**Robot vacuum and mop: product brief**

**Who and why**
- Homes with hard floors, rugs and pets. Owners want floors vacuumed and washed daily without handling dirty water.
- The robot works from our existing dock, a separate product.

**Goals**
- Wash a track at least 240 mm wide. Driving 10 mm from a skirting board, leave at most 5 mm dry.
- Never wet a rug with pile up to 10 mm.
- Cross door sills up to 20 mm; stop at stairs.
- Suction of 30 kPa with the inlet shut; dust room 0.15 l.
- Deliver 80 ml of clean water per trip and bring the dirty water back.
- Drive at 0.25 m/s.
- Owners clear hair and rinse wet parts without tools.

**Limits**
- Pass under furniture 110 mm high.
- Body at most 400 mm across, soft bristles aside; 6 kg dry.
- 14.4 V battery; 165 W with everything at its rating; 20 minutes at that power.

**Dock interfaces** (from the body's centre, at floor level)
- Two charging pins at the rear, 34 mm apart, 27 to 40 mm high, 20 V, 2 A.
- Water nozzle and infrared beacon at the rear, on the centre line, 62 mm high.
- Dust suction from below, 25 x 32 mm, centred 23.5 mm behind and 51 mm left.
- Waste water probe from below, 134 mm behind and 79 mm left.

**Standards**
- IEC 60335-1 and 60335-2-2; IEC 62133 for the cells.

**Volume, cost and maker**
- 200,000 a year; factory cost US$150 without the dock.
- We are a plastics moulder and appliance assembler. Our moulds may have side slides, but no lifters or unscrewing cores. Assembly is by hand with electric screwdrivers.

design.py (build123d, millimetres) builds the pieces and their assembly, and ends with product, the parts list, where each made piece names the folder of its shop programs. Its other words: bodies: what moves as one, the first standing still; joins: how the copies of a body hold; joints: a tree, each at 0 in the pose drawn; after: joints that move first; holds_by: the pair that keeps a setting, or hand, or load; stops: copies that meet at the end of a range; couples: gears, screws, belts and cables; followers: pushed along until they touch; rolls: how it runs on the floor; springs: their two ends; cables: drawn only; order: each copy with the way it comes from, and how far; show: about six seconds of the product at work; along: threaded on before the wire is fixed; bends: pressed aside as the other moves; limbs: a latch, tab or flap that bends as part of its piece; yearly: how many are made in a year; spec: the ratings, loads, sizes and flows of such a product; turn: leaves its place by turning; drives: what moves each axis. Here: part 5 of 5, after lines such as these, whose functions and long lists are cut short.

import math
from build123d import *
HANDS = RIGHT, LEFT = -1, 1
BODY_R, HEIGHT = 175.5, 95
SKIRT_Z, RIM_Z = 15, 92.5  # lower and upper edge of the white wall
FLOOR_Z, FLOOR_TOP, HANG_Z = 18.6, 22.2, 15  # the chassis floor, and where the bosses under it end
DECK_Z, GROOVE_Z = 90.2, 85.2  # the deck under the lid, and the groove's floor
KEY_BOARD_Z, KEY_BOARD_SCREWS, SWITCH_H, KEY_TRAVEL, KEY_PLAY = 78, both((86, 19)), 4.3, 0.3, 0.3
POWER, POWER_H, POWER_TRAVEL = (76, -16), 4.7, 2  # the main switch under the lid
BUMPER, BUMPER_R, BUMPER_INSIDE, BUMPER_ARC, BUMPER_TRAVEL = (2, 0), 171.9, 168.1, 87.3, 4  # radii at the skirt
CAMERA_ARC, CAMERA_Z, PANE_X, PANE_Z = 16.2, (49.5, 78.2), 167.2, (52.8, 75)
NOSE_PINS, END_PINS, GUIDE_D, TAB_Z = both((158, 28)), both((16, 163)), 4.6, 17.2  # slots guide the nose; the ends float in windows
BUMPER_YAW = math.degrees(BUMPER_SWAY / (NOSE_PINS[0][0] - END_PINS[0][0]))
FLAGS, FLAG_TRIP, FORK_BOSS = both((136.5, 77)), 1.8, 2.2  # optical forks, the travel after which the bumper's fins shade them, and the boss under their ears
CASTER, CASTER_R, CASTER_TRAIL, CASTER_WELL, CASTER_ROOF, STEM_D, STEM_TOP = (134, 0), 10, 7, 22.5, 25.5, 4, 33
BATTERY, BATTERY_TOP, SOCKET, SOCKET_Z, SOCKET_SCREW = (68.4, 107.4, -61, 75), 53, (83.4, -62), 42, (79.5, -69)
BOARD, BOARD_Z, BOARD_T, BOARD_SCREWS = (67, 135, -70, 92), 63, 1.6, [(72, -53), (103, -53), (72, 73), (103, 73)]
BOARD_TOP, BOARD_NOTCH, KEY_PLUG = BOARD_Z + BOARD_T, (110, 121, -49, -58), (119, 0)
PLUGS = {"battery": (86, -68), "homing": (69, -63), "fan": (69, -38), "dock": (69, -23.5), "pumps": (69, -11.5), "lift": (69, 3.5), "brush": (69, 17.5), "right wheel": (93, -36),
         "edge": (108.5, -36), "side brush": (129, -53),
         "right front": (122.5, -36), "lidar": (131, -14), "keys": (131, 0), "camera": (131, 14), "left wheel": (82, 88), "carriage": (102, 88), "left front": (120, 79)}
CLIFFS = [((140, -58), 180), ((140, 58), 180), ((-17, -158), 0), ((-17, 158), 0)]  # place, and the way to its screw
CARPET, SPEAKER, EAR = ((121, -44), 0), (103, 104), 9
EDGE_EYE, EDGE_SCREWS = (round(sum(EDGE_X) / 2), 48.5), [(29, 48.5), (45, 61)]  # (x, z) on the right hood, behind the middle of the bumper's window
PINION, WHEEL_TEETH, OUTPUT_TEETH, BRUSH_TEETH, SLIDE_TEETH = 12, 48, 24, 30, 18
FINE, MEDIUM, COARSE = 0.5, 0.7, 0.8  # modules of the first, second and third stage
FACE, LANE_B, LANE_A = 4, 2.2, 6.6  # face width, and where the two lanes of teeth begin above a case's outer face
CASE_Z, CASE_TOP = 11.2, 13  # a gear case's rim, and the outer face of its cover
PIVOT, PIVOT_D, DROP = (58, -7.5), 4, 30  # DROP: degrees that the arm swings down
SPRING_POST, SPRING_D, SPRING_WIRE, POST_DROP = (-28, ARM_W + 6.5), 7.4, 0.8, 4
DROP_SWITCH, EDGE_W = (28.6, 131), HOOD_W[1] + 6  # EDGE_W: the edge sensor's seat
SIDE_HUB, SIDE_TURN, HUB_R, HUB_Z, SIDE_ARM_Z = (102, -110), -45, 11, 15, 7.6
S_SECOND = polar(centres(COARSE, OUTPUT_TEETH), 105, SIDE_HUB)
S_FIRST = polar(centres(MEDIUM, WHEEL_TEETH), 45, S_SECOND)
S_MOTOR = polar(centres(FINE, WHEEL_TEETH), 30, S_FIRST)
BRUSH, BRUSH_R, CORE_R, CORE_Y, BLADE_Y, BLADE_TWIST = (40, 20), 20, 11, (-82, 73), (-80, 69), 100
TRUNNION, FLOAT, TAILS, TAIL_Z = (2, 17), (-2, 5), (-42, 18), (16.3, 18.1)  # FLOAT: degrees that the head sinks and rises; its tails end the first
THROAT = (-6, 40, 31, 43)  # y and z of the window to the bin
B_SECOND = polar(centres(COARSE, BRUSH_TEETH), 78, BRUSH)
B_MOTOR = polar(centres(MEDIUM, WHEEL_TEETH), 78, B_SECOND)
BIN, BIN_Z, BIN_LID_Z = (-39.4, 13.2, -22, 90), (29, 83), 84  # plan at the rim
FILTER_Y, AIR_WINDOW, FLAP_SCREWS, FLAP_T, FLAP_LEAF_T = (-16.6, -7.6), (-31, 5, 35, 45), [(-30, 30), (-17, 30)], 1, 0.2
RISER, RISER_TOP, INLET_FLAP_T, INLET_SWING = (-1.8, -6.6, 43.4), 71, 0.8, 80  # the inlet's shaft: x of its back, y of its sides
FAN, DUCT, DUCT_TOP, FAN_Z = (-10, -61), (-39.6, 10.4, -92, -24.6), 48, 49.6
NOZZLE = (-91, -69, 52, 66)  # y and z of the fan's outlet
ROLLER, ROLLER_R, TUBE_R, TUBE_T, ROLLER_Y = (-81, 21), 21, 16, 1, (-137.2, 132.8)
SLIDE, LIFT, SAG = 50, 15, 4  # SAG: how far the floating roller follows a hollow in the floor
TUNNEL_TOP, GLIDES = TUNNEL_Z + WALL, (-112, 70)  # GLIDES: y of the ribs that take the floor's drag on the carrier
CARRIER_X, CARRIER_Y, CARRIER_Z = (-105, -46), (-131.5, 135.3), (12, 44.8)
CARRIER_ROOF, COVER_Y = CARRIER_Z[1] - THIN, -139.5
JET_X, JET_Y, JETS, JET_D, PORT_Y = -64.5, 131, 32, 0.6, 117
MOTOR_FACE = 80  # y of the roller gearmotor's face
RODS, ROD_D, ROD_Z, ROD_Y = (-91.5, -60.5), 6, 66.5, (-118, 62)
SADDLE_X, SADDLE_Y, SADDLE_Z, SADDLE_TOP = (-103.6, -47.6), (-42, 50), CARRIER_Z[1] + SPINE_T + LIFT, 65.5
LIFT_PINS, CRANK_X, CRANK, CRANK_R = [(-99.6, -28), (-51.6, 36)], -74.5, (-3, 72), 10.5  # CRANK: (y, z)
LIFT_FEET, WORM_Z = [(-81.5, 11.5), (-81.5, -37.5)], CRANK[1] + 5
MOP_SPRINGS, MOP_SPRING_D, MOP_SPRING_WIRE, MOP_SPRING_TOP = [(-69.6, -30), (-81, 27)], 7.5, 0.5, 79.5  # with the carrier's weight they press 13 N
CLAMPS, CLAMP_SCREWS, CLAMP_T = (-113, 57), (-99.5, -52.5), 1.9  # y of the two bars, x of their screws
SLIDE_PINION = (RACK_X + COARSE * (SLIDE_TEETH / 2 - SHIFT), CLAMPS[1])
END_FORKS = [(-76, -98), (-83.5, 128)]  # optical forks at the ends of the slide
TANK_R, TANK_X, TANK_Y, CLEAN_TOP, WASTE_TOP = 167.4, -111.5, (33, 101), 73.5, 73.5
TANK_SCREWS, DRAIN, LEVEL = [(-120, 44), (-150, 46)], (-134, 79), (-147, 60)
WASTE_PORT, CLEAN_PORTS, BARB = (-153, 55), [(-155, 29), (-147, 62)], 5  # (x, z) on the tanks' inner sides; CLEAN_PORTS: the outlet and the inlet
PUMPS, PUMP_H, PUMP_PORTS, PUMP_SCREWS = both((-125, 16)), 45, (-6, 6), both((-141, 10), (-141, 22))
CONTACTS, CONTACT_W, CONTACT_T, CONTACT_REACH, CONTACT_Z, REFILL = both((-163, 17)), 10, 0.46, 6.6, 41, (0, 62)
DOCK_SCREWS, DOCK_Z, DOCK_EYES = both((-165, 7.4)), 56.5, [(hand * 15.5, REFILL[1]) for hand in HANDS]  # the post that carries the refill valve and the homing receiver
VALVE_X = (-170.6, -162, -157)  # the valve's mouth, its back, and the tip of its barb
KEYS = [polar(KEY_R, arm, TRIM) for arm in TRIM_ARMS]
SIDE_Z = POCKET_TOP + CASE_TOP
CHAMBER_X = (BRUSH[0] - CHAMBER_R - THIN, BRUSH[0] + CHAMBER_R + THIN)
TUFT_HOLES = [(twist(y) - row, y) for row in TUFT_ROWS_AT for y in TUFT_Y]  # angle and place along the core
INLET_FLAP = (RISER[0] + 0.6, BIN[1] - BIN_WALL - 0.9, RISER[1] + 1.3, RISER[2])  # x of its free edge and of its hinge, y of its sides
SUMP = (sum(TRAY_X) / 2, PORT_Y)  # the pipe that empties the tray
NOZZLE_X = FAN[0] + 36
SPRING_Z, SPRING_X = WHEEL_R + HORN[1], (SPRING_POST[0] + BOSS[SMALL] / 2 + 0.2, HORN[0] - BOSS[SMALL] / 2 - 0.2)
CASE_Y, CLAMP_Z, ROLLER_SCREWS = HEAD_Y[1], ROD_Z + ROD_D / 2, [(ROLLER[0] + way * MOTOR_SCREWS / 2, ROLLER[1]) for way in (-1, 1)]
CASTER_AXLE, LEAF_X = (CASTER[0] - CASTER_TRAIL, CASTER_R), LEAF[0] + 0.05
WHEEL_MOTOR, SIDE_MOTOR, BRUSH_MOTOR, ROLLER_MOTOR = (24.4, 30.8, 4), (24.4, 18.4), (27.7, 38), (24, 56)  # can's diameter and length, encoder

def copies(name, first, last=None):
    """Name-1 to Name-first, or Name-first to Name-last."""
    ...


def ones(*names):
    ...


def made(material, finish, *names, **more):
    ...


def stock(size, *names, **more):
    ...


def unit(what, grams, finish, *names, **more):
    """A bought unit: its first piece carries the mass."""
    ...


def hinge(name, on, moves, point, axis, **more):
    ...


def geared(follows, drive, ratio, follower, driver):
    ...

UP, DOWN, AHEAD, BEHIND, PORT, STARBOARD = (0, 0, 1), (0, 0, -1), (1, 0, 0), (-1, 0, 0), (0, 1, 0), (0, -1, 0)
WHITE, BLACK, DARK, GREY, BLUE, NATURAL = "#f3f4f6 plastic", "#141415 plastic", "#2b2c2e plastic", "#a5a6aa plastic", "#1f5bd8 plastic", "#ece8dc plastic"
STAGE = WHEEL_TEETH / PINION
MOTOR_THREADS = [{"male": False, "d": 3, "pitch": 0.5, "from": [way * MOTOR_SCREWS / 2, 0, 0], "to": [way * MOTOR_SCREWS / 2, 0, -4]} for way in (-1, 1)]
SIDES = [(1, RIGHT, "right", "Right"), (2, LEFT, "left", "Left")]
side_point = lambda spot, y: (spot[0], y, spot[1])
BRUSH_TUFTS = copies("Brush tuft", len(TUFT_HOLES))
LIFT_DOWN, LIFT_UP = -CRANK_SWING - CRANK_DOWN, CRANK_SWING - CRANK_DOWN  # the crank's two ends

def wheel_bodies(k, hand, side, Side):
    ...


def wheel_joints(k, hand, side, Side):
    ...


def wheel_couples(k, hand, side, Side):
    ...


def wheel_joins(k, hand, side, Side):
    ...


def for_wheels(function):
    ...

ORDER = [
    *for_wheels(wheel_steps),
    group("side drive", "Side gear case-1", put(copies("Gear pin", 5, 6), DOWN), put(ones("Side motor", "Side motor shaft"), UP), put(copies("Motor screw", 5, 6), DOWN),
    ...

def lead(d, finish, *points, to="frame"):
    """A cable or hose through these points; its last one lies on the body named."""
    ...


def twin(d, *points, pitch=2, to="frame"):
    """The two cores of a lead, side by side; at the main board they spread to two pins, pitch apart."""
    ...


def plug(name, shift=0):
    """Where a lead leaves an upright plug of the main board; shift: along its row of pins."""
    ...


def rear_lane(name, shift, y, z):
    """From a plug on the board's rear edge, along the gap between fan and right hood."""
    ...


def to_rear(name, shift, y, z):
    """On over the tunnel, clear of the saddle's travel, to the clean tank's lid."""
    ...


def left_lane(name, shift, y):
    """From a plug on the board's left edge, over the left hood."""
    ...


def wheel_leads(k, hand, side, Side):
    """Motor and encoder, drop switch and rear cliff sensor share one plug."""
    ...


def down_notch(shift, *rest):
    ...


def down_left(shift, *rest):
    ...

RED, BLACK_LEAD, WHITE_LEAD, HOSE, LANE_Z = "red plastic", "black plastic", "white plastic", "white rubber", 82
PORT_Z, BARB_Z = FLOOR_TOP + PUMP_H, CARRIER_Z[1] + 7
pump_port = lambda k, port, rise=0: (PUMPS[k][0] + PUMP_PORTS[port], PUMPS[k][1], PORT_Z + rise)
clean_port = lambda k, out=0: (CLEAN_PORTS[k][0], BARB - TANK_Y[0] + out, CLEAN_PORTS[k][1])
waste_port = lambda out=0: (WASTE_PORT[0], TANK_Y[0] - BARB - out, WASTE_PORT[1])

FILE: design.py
# Rails. DOCK, 20 V 2 A: charging contacts -> plug "dock" -> 3 A fuse -> charger, which the controller stops by the pack's thermistor.
# PACK, 14.4 V 15 A: battery -> socket -> plug "battery" -> 20 A fuse -> load switch, which the main switch under the lid closes ("keys"); open, the pack feeds nothing.
# 5 V 3 A: step-down converter from PACK. 3.3 V 0.5 A: regulator from 5 V.
# PACK feeds the fan's own driver, held to 95 W, with its speed and tacho cores (plug "fan"); a DRV8874 bridge for the main brush ("brush"); five DRV8870 bridges for the wheels
# ("right wheel", "left wheel"), roller and slide ("carriage") and lift ("lift"); and, through a 2 A fuse, three low-side switches for the side brush ("side brush")
# and the pumps ("pumps"). Pumps, slide and lift are pulsed down to 12 V. The controller reads the current of both brushes, roller and slide, and stops a jammed one.
# 5 V feeds the vision module, lidar ("lidar"), camera ("camera"), edge sensor ("edge"), carpet sensor ("right front") and the speaker's amplifier ("left front").
# 3.3 V feeds the controller, which reads encoders, drop switches and rear cliff sensors (wheel plugs), front cliff sensors and bumper forks (front plugs), end forks and level switches
# ("lift", "carriage"), the dock receiver ("homing") and the keys ("keys"). A key, a dropped wheel, a cliff or the watchdog takes all drivers' inputs low; the main switch cuts their supply.
CABLES = [
    *(lead(d, colour, (PLUGS["battery"][0] + x, BOARD[2], BOARD_TOP + 3), (PLUGS["battery"][0] + x, BOARD[2] - 7, BOARD_TOP + 2), (SOCKET[0] + x + 1, -80, 59),
           (SOCKET[0] + x, -71, SOCKET_Z + 7.5), (SOCKET[0] + x, SOCKET[1] - 2.6, SOCKET_Z + 7))
      for x, d, colour in ((-3.5, 2.6, BLACK_LEAD), (0, 1.2, WHITE_LEAD), (3.5, 2.6, RED))),  # minus, thermistor, plus
    *(lead(d, colour, (BOARD[0], PLUGS["fan"][1] + y, BOARD_TOP + 4), (52, PLUGS["fan"][1] + 0.8 * y, BOARD_TOP + 3), (32, y / 2 - 48, 71), (20, FAN[1] + 1 + y / 2, 77),
           (FAN[0] + 18, FAN[1] + y / 2, 78))
      for y, d, colour in ((-6, 2, BLACK_LEAD), (-2, 1.2, WHITE_LEAD), (2, 1.2, WHITE_LEAD), (6, 2, RED))),  # minus, speed, tacho, plus
    *twin(1.5, (BOARD[0], PLUGS["brush"][1], BOARD_TOP + 3), (58, PLUGS["brush"][1], BOARD_TOP + 3), (B_MOTOR[0] - 4, 22, 66), (B_MOTOR[0] - 5, 31, 63),
          (B_MOTOR[0] - 5, CASE_Y - BRUSH_MOTOR[1], 62), pitch=2.5, to="brush head"),
    *twin(1.2, plug("side brush"), (PLUGS["side brush"][0], -55, 77), (S_MOTOR[0] + 1, -62, 80), (S_MOTOR[0], S_MOTOR[1] + 5, 77),
          (S_MOTOR[0], S_MOTOR[1] + 4, SIDE_Z + SIDE_MOTOR[1])),
    *for_wheels(wheel_leads),
    lead(1.8, BLACK_LEAD, plug("edge"), (PLUGS["edge"][0], -41, 78), (100, -56, LANE_Z), (62, -128, LANE_Z), (44, -143, LANE_Z), (37, -153, 73),
         (EDGE_EYE[0] - 7, 0.7 - EDGE_W, EDGE_EYE[1] + 6)),
    lead(2, BLACK_LEAD, plug("lidar"), (133, PLUGS["lidar"][1], 77), (140, PLUGS["lidar"][1], 77), (143, PLUGS["lidar"][1], 68),
         (143, PLUGS["lidar"][1], CAMERA_Z[0] + 3.5)),
    lead(2, BLACK_LEAD, plug("camera"), (133, PLUGS["camera"][1], 77), (140, PLUGS["camera"][1], 77), (145, PLUGS["camera"][1], 70), (150, PLUGS["camera"][1], 68)),
    # six cores, in a loop that reaches the shell while it is held 90 above its seat
    lead(2.6, BLACK_LEAD, plug("keys"), (129, -1, 74), (121, -7, 74.5), (100, -17, 74.5), (80, -11, 74.5), (79, 8, 74.5), (100, 16, 74.5), (121, 13, 75), (128, 6, 79.5),
         (125, 0.5, KEY_BOARD_Z + BOARD_T + 2), (*KEY_PLUG, KEY_BOARD_Z + BOARD_T + 2)),
    lead(1.8, BLACK_LEAD, *to_rear("homing", 0, -88.5, LANE_Z), (-141, -54, LANE_Z + 2), (-154, -27, LANE_Z - 3), (-157, -20, 70), (DOCK_SCREWS[0][0] + 2.4, *DOCK_EYES[0])),
    lead(1.6, BLACK_LEAD, *down_notch(-3, (116, -49, 34), (CARPET[0][0] - 2, CARPET[0][1] - 2, FLOOR_TOP + 6))),
    lead(1.6, BLACK_LEAD, *down_notch(0, (124, -56, 33), (133, -58, 31), (CLIFFS[0][0][0] - 2, CLIFFS[0][0][1], FLOOR_TOP + 4))),
    lead(1.6, BLACK_LEAD, *down_notch(3, (121, -61, 33), (127, -73, 28), (FLAGS[0][0] - 2.5, FLAGS[0][1] + 3.2, FLOOR_TOP + 4))),
    *twin(1, *down_left(-4, (120, 99, 31), (SPEAKER[0] + 8, SPEAKER[1], FLOOR_TOP + 6))),
    lead(1.6, BLACK_LEAD, *down_left(0, (128, 87, 29), (FLAGS[1][0] - 2.5, FLAGS[1][1] + 3.2, FLOOR_TOP + 4))),
    lead(1.6, BLACK_LEAD, *down_left(3, (128, 82, 30), (128, 70, 30), (135, 63, 30), (CLIFFS[1][0][0] - 2, CLIFFS[1][0][1], FLOOR_TOP + 4))),

    *(lead(1.8, colour, *to_rear("dock", 2.5 * hand, y, LANE_Z - 3), (-140, -46, LANE_Z + hand * 1.2), (-158, hand * 20 - 12, LANE_Z), (x + 2, hand * 21, 70),
           (x + 2, hand * 21, FLOOR_TOP + CONTACT_T))
      for (x, _), hand, y, colour in zip(CONTACTS, HANDS, (-91, -88.5), (BLACK_LEAD, RED))),
    *(core for (x, _), hand, y in zip(PUMPS, HANDS, (-86, -83.5))
      for core in twin(1.2, *to_rear("pumps", -3 * hand, y, LANE_Z - 3), (-134, -40, LANE_Z - 3), (-142, hand * 16 - 14, LANE_Z - 7), (-143, hand * 21, 60),
                       (-142, hand * 18, 40), (x - 12, hand * 16, FLOOR_TOP + 10))),
    *twin(1, *to_rear("lift", -3, -91, LANE_Z), (-138, -70, LANE_Z), (LEVEL[0] + 3, -LEVEL[1] - 3, CLEAN_TOP + 5), pitch=6),
    lead(1.6, BLACK_LEAD, *rear_lane("lift", -4, -88.5, LANE_Z - 6), (-56, -96, 73), (END_FORKS[0][0] + 4.7, END_FORKS[0][1], TUNNEL_TOP + 5)),
    lead(2.2, BLACK_LEAD, *rear_lane("lift", 4, -86, LANE_Z), (-58, -98, LANE_Z + 1), (-78, -94, LANE_Z), (-82, -70, 77), (CRANK_X - 7, CRANK[0] - 30, WORM_Z),
         to="saddle"),
    *twin(1.2, *left_lane("carriage", -2, 98), (-50, 98, LANE_Z), (-66, 97, LANE_Z), (SLIDE_PINION[0], SLIDE_PINION[1] + 30, CLAMP_Z + CLAMP_T + 7.6)),
    *twin(1.5, *left_lane("carriage", -6, 108), (-20, 112, LANE_Z), (-48, 142, LANE_Z - 2), (-65, 143, 70), (-66, 143, 52), (-70, 143, 34),
          (ROLLER[0] + 4, 143, ROLLER[1] + 2), (ROLLER[0], MOTOR_FACE + ROLLER_MOTOR[1], ROLLER[1]), to="roller carrier"),
    lead(1.6, BLACK_LEAD, *left_lane("carriage", 5, 110.5), (-20, 115, LANE_Z), (-45, 140, LANE_Z + 2), (-66, 138, LANE_Z),
         (END_FORKS[1][0] + 4.7, END_FORKS[1][1], TUNNEL_TOP + 6)),
    *twin(1, *left_lane("carriage", 5, 95.8)[:3], (50, 100.5, LANE_Z + 3), (-60, 100.5, LANE_Z + 3), (-115, 96, LANE_Z + 2), (-124, 89, 81), (-142, 73, LANE_Z),
          (LEVEL[0] + 3, LEVEL[1] + 3, WASTE_TOP + 5), pitch=4),
    # silicone hoses, 2.5 x 4 for clean water and 3 x 5 for waste
    lead(4, HOSE, (VALVE_X[2], *REFILL), (VALVE_X[2] + 2, *REFILL), (-149, -5, REFILL[1]), clean_port(1, 13), clean_port(1)),
    lead(4, HOSE, clean_port(0), clean_port(0, 3), (CLEAN_PORTS[0][0], -16, 41), (CLEAN_PORTS[0][0], -16, PORT_Z), (-143, -16, PORT_Z + 12), pump_port(0, 0, 2),
         pump_port(0, 0)),
    lead(4, HOSE, pump_port(0, 1), pump_port(0, 1, 2), (-114, -5, PORT_Z + 13), (-108, 30, LANE_Z - 3), (-104, 96, LANE_Z - 4), (-84, 114, LANE_Z - 4),
         (JET_X - 3, PORT_Y, 72), (JET_X, PORT_Y, 60), (JET_X, PORT_Y, BARB_Z), to="roller carrier"),
    lead(5, HOSE, pump_port(1, 1), pump_port(1, 1, 1), (-117, 31, LANE_Z), (-111.5, 64, LANE_Z - 2), (-100, 116, LANE_Z), (-72, 124, LANE_Z + 1),
         (SUMP[0] - 2, PORT_Y + 1, 72), (*SUMP, 60), (*SUMP, BARB_Z), to="roller carrier"),
    lead(5, HOSE, pump_port(1, 0), pump_port(1, 0, 2), (-142, 16, PORT_Z + 12), (WASTE_PORT[0], 16, PORT_Z), waste_port(3), waste_port()),
]

product = {
    "name": "Robot vacuum with roller mop",
    "yearly": 200000,
    "pieces": {
        **made("PC-ABS V0", DARK, "Chassis", "Bottom cover", "Rear cover"),
        **made("PC-ABS", WHITE, "Upper shell", "Lid", "Bumper", "End cover"),
        **made("ABS", DARK, "Service plate", "Brush guard", "Brush plug", "Brush cap", "Filter frame", "Drive plug", "Idle plug"),
        **made("PC-ABS", BLACK, "Front bezel", "Edge frame", "Lidar bay"),
        **made("PBT-GF30", DARK, "Right wheel hood", "Left wheel hood", "Right wheel arm", "Left wheel arm", "Right arm cover", "Left arm cover", "Wheel hub",
               "Caster fork", "Brush housing", "Brush gear case",
               "Brush gear cover", "Side gear case", "Side gear cover", "Fan duct", "Exhaust", "Roller housing", "Jet bar", "Motor sleeve"),
        **made("zinc", "zinc", "Saddle"), **made("aluminium A380", "aluminium", "Heat sink"), **made("aluminium 6063-T6", "aluminium", "Roller tube"),
        **made("galvanised steel DX51D", "zinc steel", "Rod clamp"),
        **made("ABS", "chrome", "Key trim"), **made("ABS", "#d5d6da plastic", "Key"),
        **made("PC", "smoked clear", "Camera window", "Bin", "Bin lid"), **made("PC", "#1d1e20 plastic", "Edge window"),
        **made("copolyester", "clear", "Clean tank", "Clean tank lid", "Waste tank", "Waste tank lid"),
        **made("ABS", BLUE, "Side brush hub", "Brush core"), **made("PA6", BLUE, "Climbing wheel"), **made("acetal (POM)", BLUE, "Cover button", "Tray catch"),
        **made("acetal (POM)", NATURAL, "First gear", "Wheel gear", "Output gear", "Brush gear"),
        **made("sintered steel", "steel", "Lift crank", "Slide pinion", "Counterweight"), **made("sintered stainless steel", "stainless steel", "Drive dog"),
        **made("PA6", NATURAL, "Second gear", "Brush second gear"), **made("PA6", BLACK, "Caster wheel"), **made("PP", DARK, "Catch tray"),
        **made("TPE", GREY, "Tyre", "Tank plug"), **made("rubber NBR", "black rubber", "Brush blade", "Guard lip", "Fan gasket", "Emptying flap", "Inlet flap"),
        **made("silicone", "grey rubber", "Bellows"),
        **made("felt", "black felt", "Felt strip", "Fibre ring", "Hair seal"), **made("felt", "grey felt", "Felt pad"), **made("felt", "#1e1e20 felt", "End felt"),
        **made("felt", "#d4d6da felt", "Roller pile"),  # microfibre pile on a woven back
        **made("foam", "dark grey foam", "Bin gasket", "Bin lid gasket", "Filter gasket", "Exhaust foam"),
        **made("brass C360", "brass", "Pinion", "Brush pinion"), **made("brass C260", "nickel", "Charging contact"),
        **made("cold-heading steel C10C", "zinc steel", "Wheel axle", "Pivot pin"),
        **made("stainless steel 304", "stainless steel", "Caster stem", "Caster axle", "Lift pin", "Scraper", "Carriage spine", "Mop spring"),
        **made("stainless spring steel 301", "stainless steel", "Leaf spring", "Flap leaf", flexible=True), **made("spring steel", "zinc steel", "Suspension spring"),
        **made("FR4", "black", "Main board", "Key board"),
        **stock("TAPPING 2.9x13", "Tower screw", "Fan screw", "Weight screw"), **stock("TAPPING 2.9x6.5", "Sink screw"),
        **stock("TAPPING 2.9x9.5", "Deck screw", "Cover screw", "Bay screw", "Board screw", "Hood screw", "Duct screw", "Clamp screw", "Tank screw"),
        **stock("ISO7089 M3", "Spring washer"),
        **stock("TAPPING 2.2x6.5", "Trim screw", "Key board screw", "Plate screw", "Optics screw", "Edge screw", "Sensor screw", "Output screw", "Spring screw",
                "Switch screw", "Leaf screw", "Contact screw", "Fork screw", "Socket screw", "Lift screw"),
        **stock("TAPPING 2.2x6.5", "Flap screw", "Scraper screw", "Button screw", "Catch screw", material="stainless steel 304"),
        **stock("TAPPING 2.2x9.5", "Arm screw", "Side case screw", "Side foot screw", "Brush case screw"), **stock("TAPPING 2.2x19", "Side through screw"),
        **stock("TAPPING 2.2x9.5", "Sleeve screw", "Dock screw", material="stainless steel 304"),
        **stock("ISO7045 M3x5", "Motor screw", material="stainless steel 304"),  # with a locking patch
        **stock("ISO2338 2x14", "Gear pin"),
        **{name: {"bought": f"grooved pin ISO 8745 {size}, knurled over half its length", "material": "stainless steel 303", "finish": "stainless steel"}
           for name, size in (("Trunnion", "4 x 16"), ("Brush pin", "3 x 10"), ("Roller pin", "4 x 12"))},
        **stock("BEARING 686", "Wheel bearing outer", "Wheel bearing inner"), **stock("BEARING 688", "Drive bearing outer", "Drive bearing inner"),
        **stock("BEARING 683", "Cap bearing outer", "Cap bearing inner"),
        **stock("BEARING 684", "Roller bearing outer", "Roller bearing inner", material="stainless steel 420"),
        **stock("BEARING 688", "Nose bearing outer", "Nose bearing inner", material="stainless steel 420"),  # sealed on both sides
        **unit("oil-filled sintered bronze bush 2 x 4 x 8, ISO 2795", 0.5, "bronze", "Gear bush", material="sintered bronze"),
        **stock("DIN6799 3.2", "Caster clip"), **stock("MAGNET 10x2", "Magnet"),
        **unit("ground stainless guide rod 6 x 180", 39, "stainless steel", "Guide rod", material="stainless steel 420"),
        **unit("shaft seal 4 x 8 x 2, NBR", 0.2, "black rubber", "Shaft seal", material="rubber NBR"),
        **unit("brushed DC motor, 370 size, 14.4 V 6 W, 5200 rpm, with knurled shaft and eight-pole Hall encoder", 61, "zinc steel", "Wheel motor", "Wheel motor shaft",
               threads=MOTOR_THREADS),
        **unit("brushed DC motor, 24 x 18, 14.4 V 2 W, 6000 rpm, with knurled shaft", 30, "zinc steel", "Side motor", "Side motor shaft", threads=MOTOR_THREADS),
        **unit("brushed DC motor, 28 x 38, 14.4 V 25 W, 12000 rpm, with knurled shaft", 88, "zinc steel", "Brush motor", "Brush motor shaft", threads=MOTOR_THREADS),
        **unit("sealed planetary gear motor 24 mm, 14.4 V 10 W, 45:1, 200 rpm", 118, "zinc steel", "Roller motor", "Roller motor shaft", threads=MOTOR_THREADS),
        **unit("worm gear motor with flange, 12 V 1.5 W, 236:1, 45 rpm", 30, "zinc steel", "Slide motor", "Slide motor shaft"),
        **unit("worm gear motor with foot and encoder, 12 V 1.5 W, 298:1, 20 rpm", 30, "zinc steel", "Lift motor", "Lift motor shaft"),
        **unit("brushless suction fan motor with driver, 14.4 V 100 W, 40 kPa, 16 l/s", 195, BLACK, "Fan", "Fan impeller"),
        **unit("lithium-ion pack 4S2P, 14.4 V 5200 mAh, with protection and thermistor", 400, "#2f6fb0 plastic", "Battery"),
        **unit("blade connector for a battery pack, 3 poles, 20 A", 3, BLACK, "Battery socket"),
        **unit("time-of-flight lidar module, 5 V 1.5 W", 55, BLACK, "Lidar"), **unit("colour camera and structured-light module, 5 V 1 W", 28, BLACK, "Camera"),
        **unit("3D edge sensor module, 5 V", 8, BLACK, "Edge sensor"), **unit("infrared cliff sensor, 3.3 V", 2, BLACK, "Cliff sensor"),
        **unit("ultrasonic carpet sensor, 5 V", 5, BLACK, "Carpet sensor"),
        **unit("optical fork sensor, 3.3 V", 1, BLACK, "Optical fork"), **unit("sealed microswitch, 3.3 V", 2, BLACK, "Drop switch"),
        **unit("tactile switch 6 x 6 x 4.3", 0.3, BLACK, "Key switch", "Key plunger"),
        **unit("slide switch with detent 8.6 x 4.4, 30 V 0.1 A", 0.5, BLACK, "Power switch", "Power slider"),
        **unit("infrared receiver module with two eyes, 38 kHz, 3.3 V", 3, BLACK, "Dock receiver"),
        **unit("speaker 27 mm, 8 ohm 1 W", 14, BLACK, "Speaker"), **unit("diaphragm pump, 12 V 3 W, with check valves", 62, GREY, "Pump"),
        **unit("float level switch, 3.3 V", 4, NATURAL, "Level switch"), **unit("refill check valve", 2, DARK, "Refill valve"),
        **unit("push-to-open drain valve", 5, BLACK, "Drain valve"),
        **unit("nylon bristle tuft", 0.4, "#77787b plastic", "Tuft", material="PA6", flexible=True),
        **unit("nylon bristle tuft with staple", 0.12, "#c9c3bb plastic", "Brush tuft", material="PA6", flexible=True),
        **unit("woven stainless filter mesh, 0.3 openings", 2, "stainless steel", "Strainer", material="stainless steel 304"),
        **unit("vision computer module with 2.4 GHz radio, 5 V 4 W", 9, "steel", "Vision module"),
        **unit("thermal pad 36 x 26 x 1", 1, "grey rubber", "Thermal pad", material="silicone"),
        **unit("pleated washable filter media", 3, "white paper", "Filter media"),
    },
    "bodies": {
        "frame": ["Chassis-1"],
        **{name: members for side in SIDES for name, members in wheel_bodies(*side).items()},
        "bumper": ones("Bumper", "Front bezel", "Camera window", "Edge frame", "Edge window"),
        "caster": ones("Caster fork", "Caster stem", "Caster clip", "Caster axle"), "caster wheel": ["Caster wheel-1"],
        "side brush": ["Output gear-3", "Output screw-3", "Side brush hub-1", *copies("Tuft", 2)], "side second gear": ["Second gear-3"],
        "side first gear": ["First gear-3"], "side rotor": ["Side motor shaft-1", "Pinion-3"],
        "brush head": [*ones("Brush housing", "Brush guard", "Guard lip", "Brush gear case", "Brush gear cover", "Brush motor", "Drive bearing outer", "Brush cap",
                             "Cap bearing outer", "Bellows"), "Gear pin-7",
                       *copies("Trunnion", 2), *copies("Felt strip", 2), *copies("Felt pad", 3), *copies("Brush case screw", 5), *copies("Motor screw", 7, 8)],
        "main brush": [*ones("Brush core", "Brush gear", "Drive bearing inner", "Brush plug", "Brush pin", "Fibre ring", "Cap bearing inner"), *copies("Brush blade", 2),
                       *BRUSH_TUFTS],
        "brush second gear": ones("Brush second gear", "Gear bush"), "brush rotor": ones("Brush motor shaft", "Brush pinion"),
        "saddle": [*ones("Saddle", "Lift motor"), *copies("Lift screw", 2)], "slide pinion": ones("Slide motor shaft", "Slide pinion"),
        "lift crank": ones("Lift motor shaft", "Lift crank"),
        "roller carrier": [*ones("Roller housing", "Carriage spine", "Jet bar", "Catch tray", "Strainer", "Scraper", "Cover button", "Button screw", "End cover", "End felt",
                                 "Roller bearing outer", "Nose bearing inner", "Motor sleeve", "Roller motor", "Shaft seal"),
                           *copies("Scraper screw", 4), *copies("Tray catch", 2), *copies("Catch screw", 2), *copies("Sleeve screw", 2), *copies("Motor screw", 9, 10),
                           *copies("Lift pin", 2)],
        "roller": ones("Roller tube", "Roller pile", "Drive plug", "Idle plug", "Roller pin", "Roller bearing inner", "Nose bearing outer", "Drive dog", "Roller motor shaft"),
        "impeller": ["Fan impeller-1"], "power slider": ["Power slider-1"],
        **{f"key {k}": [f"Key-{k}", f"Key plunger-{k}"] for k in (1, 2, 3)},
    },
    "joins": [
        *for_wheels(wheel_joins),
        *([a, b, "press"] for a, b in (
            ("Pinion-3", "Side motor shaft-1"), ("Gear pin-5", "Side gear case-1"), ("Gear pin-6", "Side gear case-1"), ("Gear pin-7", "Brush gear case-1"),
            ("Trunnion-1", "Brush housing-1"), ("Trunnion-2", "Brush housing-1"),
            ("Lift pin-1", "Roller housing-1"), ("Lift pin-2", "Roller housing-1"), *((tuft, "Brush core-1") for tuft in BRUSH_TUFTS),
            *(ones(*pair) for pair in (
                ("Brush pinion", "Brush motor shaft"), ("Drive bearing inner", "Brush gear"), ("Brush pin", "Brush plug"),
                ("Cap bearing inner", "Brush pin"), ("Bellows", "Brush housing"), ("Caster stem", "Caster fork"), ("Caster axle", "Caster fork"),
                ("Shaft seal", "Motor sleeve"), ("Roller pin", "Idle plug"), ("Gear bush", "Brush second gear"), ("Tank plug", "Waste tank lid"))))),
        *([a, b, "glue"] for a, b in (
            *((magnet, "Upper shell-1") for magnet in copies("Magnet", 3)), *((magnet, "Lid-1") for magnet in copies("Magnet", 4, 6)),
            *((felt, "Brush guard-1") for felt in ["Guard lip-1", *copies("Felt strip", 2), *copies("Felt pad", 3)]),
            ("Fibre ring-1", "Brush core-1"), ("Level switch-1", "Clean tank lid-1"), ("Level switch-2", "Waste tank lid-1"),
            *(ones(*pair) for pair in (("Camera window", "Front bezel"), ("Edge window", "Edge frame"), ("End felt", "End cover"), ("Roller pile", "Roller tube"),
                                       ("Drive plug", "Roller tube"), ("Idle plug", "Roller tube"), ("Filter media", "Filter frame"), ("Bin gasket", "Fan duct"),
                                       ("Thermal pad", "Vision module"), ("Carriage spine", "Roller housing"), ("Hair seal", "Chassis"),
                                       ("Drive bearing outer", "Brush gear case"), ("Cap bearing outer", "Brush cap"), ("Roller bearing outer", "End cover"),
                                       ("Brush plug", "Brush core"), ("Exhaust", "Fan"), ("Exhaust foam", "Exhaust"), ("Filter gasket", "Filter frame"),
                                       ("Bin lid gasket", "Bin lid"), ("Emptying flap", "Flap leaf"), ("Inlet flap", "Bin"), ("Drive dog", "Roller motor shaft"),
                                       ("Slide pinion", "Slide motor shaft"), ("Lift crank", "Lift motor shaft"), ("Drain valve", "Waste tank"),
                                       ("Nose bearing inner", "Motor sleeve"), ("Nose bearing outer", "Drive dog"))))),
        *([*ones(*pair), "weld"] for pair in (("Front bezel", "Bumper"), ("Edge frame", "Bumper"), ("Jet bar", "Roller housing"), ("Clean tank lid", "Clean tank"),
                                              ("Waste tank lid", "Waste tank"))),
        *([*ones(*pair), "snap"] for pair in (("Brush guard", "Brush housing"), ("Bin lid", "Bin"), ("Cover button", "End cover"))),
        *([blade, "Brush core-1", "snap"] for blade in copies("Brush blade", 2)), *(["Catch tray-1", catch, "snap"] for catch in copies("Tray catch", 2)),
        *([switch, "Key board-1", "solder"] for switch in [*copies("Key switch", 3), "Power switch-1"]),
        *([f"Magnet-{k}", f"Magnet-{k + 3}", "magnet"] for k in (1, 2, 3)),
        *(["Side brush hub-1", tuft, "overmould"] for tuft in copies("Tuft", 2)),
        *([f"Key-{k}", f"Key plunger-{k}", "rests"] for k in (1, 2, 3)), ["Vision module-1", "Main board-1", "solder"], ["Bin-1", "Chassis-1", "rests"],
    ],
    "joints": [
        *for_wheels(wheel_joints),
        hinge("caster swivel", "frame", "caster", (*CASTER, CASTER_ROOF + 4), UP), hinge("caster wheel", "caster", "caster wheel", side_point(CASTER_AXLE, 0), PORT),
        *(hinge(name, "frame", name, (*spot, SIDE_Z - z), UP)
          for name, spot, z in (("side brush", SIDE_HUB, CASE_TOP), ("side second gear", S_SECOND, LANE_A), ("side first gear", S_FIRST, LANE_A),
                                ("side rotor", S_MOTOR, 0))),
        hinge("head float", "frame", "brush head", side_point(TRUNNION, 0), STARBOARD, range=list(FLOAT), holds_by="load", lifted=True),  # the brush rides on the floor
        *(hinge(name, "brush head", name, side_point(spot, CASE_Y), PORT)
          for name, spot in (("main brush", BRUSH), ("brush second gear", B_SECOND), ("brush rotor", B_MOTOR))),
        {"name": "roller slide", "type": "slide", "on": "frame", "moves": "saddle", "at": [RODS[0], 0, ROD_Z], "axis": STARBOARD, "range": [0, SLIDE]},
        hinge("slide pinion", "frame", "slide pinion", (*SLIDE_PINION, CLAMP_Z + 4), UP),
        {"name": "roller lift", "type": "slide", "on": "saddle", "moves": "roller carrier", "at": [*LIFT_PINS[0], SADDLE_Z + 5], "axis": UP, "range": [-SAG, LIFT]},
        hinge("lift crank", "saddle", "lift crank", (CRANK_X - 4, *CRANK), AHEAD, range=[LIFT_DOWN, LIFT_UP]),
        hinge("roller", "roller carrier", "roller", side_point(ROLLER, 0), PORT),
        hinge("fan", "frame", "impeller", (*FAN, NOZZLE[3] + 5), UP),
        {"name": "bumper", "type": "turn-slide", "on": "frame", "moves": "bumper", "at": [NOSE_PINS[0][0], 0, SKIRT_Z + 1], "axis": BEHIND, "about": UP,
         "range": {"slide": [0, BUMPER_TRAVEL], "turn": [-BUMPER_YAW, BUMPER_YAW]}, "after": {"bumper.slide": BUMPER_TRAVEL / 2}},
        {"name": "main switch", "type": "slide", "on": "frame", "moves": "power slider", "at": [*POWER, KEY_BOARD_Z + BOARD_T + POWER_H - 1], "axis": AHEAD,
         "range": [0, POWER_TRAVEL], "holds_by": ones("Power switch", "Power slider")},
        *({"name": f"key {k + 1}", "type": "slide", "on": "frame", "moves": f"key {k + 1}", "at": [*spot, DECK_Z - 2], "axis": DOWN, "range": [-KEY_PLAY, KEY_TRAVEL],
           "holds_by": [f"Key switch-{k + 1}", f"Key plunger-{k + 1}"]} for k, spot in enumerate(KEYS)),
    ],
    "stops": [
        *({"joint": f"{side} suspension", "at": end, "between": ones(f"{Side} arm cover", f"{Side} wheel hood")} for _, _, side, Side in SIDES for end in (0, DROP)),
        *({"joint": "head float", "at": end, "between": ones("Brush housing", "Chassis")} for end in FLOAT),
        *({"joint": "roller slide", "at": end, "between": ones("Saddle", "Chassis")} for end in (0, SLIDE)),
        {"joint": "roller lift", "at": -SAG, "between": ones("Lift pin", "Saddle")}, {"joint": "roller lift", "at": LIFT, "between": ones("Carriage spine", "Saddle")},
        *({"joint": "bumper.slide", "at": end, "between": ones("Bumper", "Bottom cover")} for end in (0, BUMPER_TRAVEL)),
        *({"joint": "main switch", "at": end, "between": ones("Power slider", "Power switch")} for end in (0, POWER_TRAVEL)),
        *({"joint": f"key {k}", "at": end, "between": pair} for k in (1, 2, 3)
          for end, pair in ((-KEY_PLAY, [f"Key-{k}", "Key trim-1"]), (KEY_TRAVEL, [f"Key plunger-{k}", f"Key switch-{k}"]))),
    ],
    "followers": [{"joint": "roller lift", "between": ones("Roller housing", "Lift crank"), "toward": -1}],
    "limbs": [{"name": "inlet flap", "of": "Inlet flap-1", "box": [[INLET_FLAP[0] - 1, INLET_FLAP[2] - 1, RISER_TOP - 1], [INLET_FLAP[1] - 0.1, INLET_FLAP[3] + 1, RISER_TOP + 2]],
               "at": [INLET_FLAP[1] - 0.1, 0, RISER_TOP + INLET_FLAP_T], "axis": PORT, "range": [0, INLET_SWING]}],
    "couples": [
        *for_wheels(wheel_couples),
        geared("side second gear", "side brush", -OUTPUT_TEETH / PINION, "Second gear-3", "Output gear-3"),
        geared("side first gear", "side second gear", -STAGE, "First gear-3", "Second gear-3"),
        geared("side rotor", "side first gear", -STAGE, "Pinion-3", "First gear-3"),
        geared("brush second gear", "main brush", -BRUSH_TEETH / PINION, "Brush second gear-1", "Brush gear-1"),
        geared("brush rotor", "brush second gear", -STAGE, "Brush pinion-1", "Brush second gear-1"),
        geared("slide pinion", "roller slide", math.degrees(2 / (COARSE * SLIDE_TEETH)), "Slide pinion-1", "Saddle-1"),
    ],
    "springs": [
        *({"copy": f"Suspension spring-{k}", "from": ["frame", [SPRING_X[0], hand * SPRING_POST[1], SPRING_Z]],
           "to": [f"{side} arm", [SPRING_X[1], hand * SPRING_POST[1], SPRING_Z]]} for k, hand, side, _ in SIDES),
        *({"copy": f"Mop spring-{k + 1}", "from": ["saddle", [*spot, MOP_SPRING_TOP]], "to": ["roller carrier", [*spot, CARRIER_Z[1]]]} for k, spot in enumerate(MOP_SPRINGS)),
    ],
    "bends": [ones("Bellows", "Bin"), *([leaf, "Bumper-1"] for leaf in copies("Leaf spring", 2)),
              *([tuft, other] for tuft in copies("Tuft", 2) for other in [*copies("Brush blade", 2), *(name for name, (_, y) in zip(BRUSH_TUFTS, TUFT_HOLES) if y < -30)])],
    "drives": [  # peaks: at the bridges' current limits, or at stall
        *({"joint": f"{side} wheel", "by": [f"Wheel motor-{k}", f"Wheel motor shaft-{k}"], "rated": 0.25, "peak": 0.7, "speed": 490} for k, _, side, _ in SIDES),
        {"joint": "side brush", "by": ones("Side motor", "Side motor shaft"), "rated": 0.05, "peak": 0.12, "speed": 1125},
        {"joint": "main brush", "by": ones("Brush motor", "Brush motor shaft"), "rated": 0.13, "peak": 0.24, "speed": 7200},
        {"joint": "roller", "by": ones("Roller motor", "Roller motor shaft"), "rated": 0.35, "peak": 0.58, "speed": 1200},
        {"joint": "roller slide", "by": ones("Slide motor", "Slide motor shaft"), "rated": 13, "peak": 30, "speed": 34, "brake": True},  # a self-locking worm
        {"joint": "lift crank", "by": ones("Lift motor", "Lift motor shaft"), "rated": 0.19, "peak": 0.42, "speed": 120, "brake": True},  # a self-locking worm
        {"joint": "fan", "by": ones("Fan", "Fan impeller"), "rated": 0.012, "peak": 0.016, "speed": 360000},
    ],
    "rolls": {"along": AHEAD, "wheels": [["right wheel", "Tyre-1"], ["left wheel", "Tyre-2"], ["caster wheel", "Caster wheel-1"]]},
    "cables": CABLES,
    "order": ORDER,
    "show": [
        {"move": {"roll": 200, "side brush": 720, "main brush": 1440, "roller": 720, "fan": 3600}, "seconds": 2, "steady": True},
        {"move": {"roll": 350, "roller slide": SLIDE, "side brush": 1440, "main brush": 2880, "roller": 1440, "fan": 7200}, "seconds": 1.5, "steady": True},
        {"move": {"roll": 450, "roller slide": 0, "side brush": 2160, "main brush": 4320, "roller": 2160, "fan": 10800}, "seconds": 1.5, "steady": True},
        {"move": {"roll": 500, "lift crank": LIFT_UP, "bumper.slide": BUMPER_TRAVEL, "side brush": 2520}, "seconds": 1},
        {"move": {"roll": 400, "lift crank": 0, "bumper.slide": 0, "side brush": 2880}, "seconds": 1},
    ],
    "spec": {"size": [None, None, HEIGHT], "grams": 5400, "volts": 14.4, "watts": 165,
             "flows": [{"of": "air", "in": [CHAMBER_X[0] + 4, sum(THROAT[:2]) / 2, sum(THROAT[2:]) / 2], "out": [sum(BIN[:2]) / 2, FILTER_Y[1] + 3, sum(BIN_Z) / 2],
                        "open": {"inlet flap": INLET_SWING}, "bore": 8},
                       {"of": "air", "in": [sum(BIN[:2]) / 2, FILTER_Y[0] - 1.5, sum(AIR_WINDOW[2:]) / 2],
                        "out": [NOZZLE_X - 2, sum(NOZZLE[:2]) / 2, sum(NOZZLE[2:]) / 2], "bore": 3},
                       {"of": "water", "in": [JET_X, PORT_Y, BARB_Z - 1], "out": [JET_X, 4 - JET_Y, CARRIER_ROOF - 3.8], "bore": JET_D - 0.1}]},
}
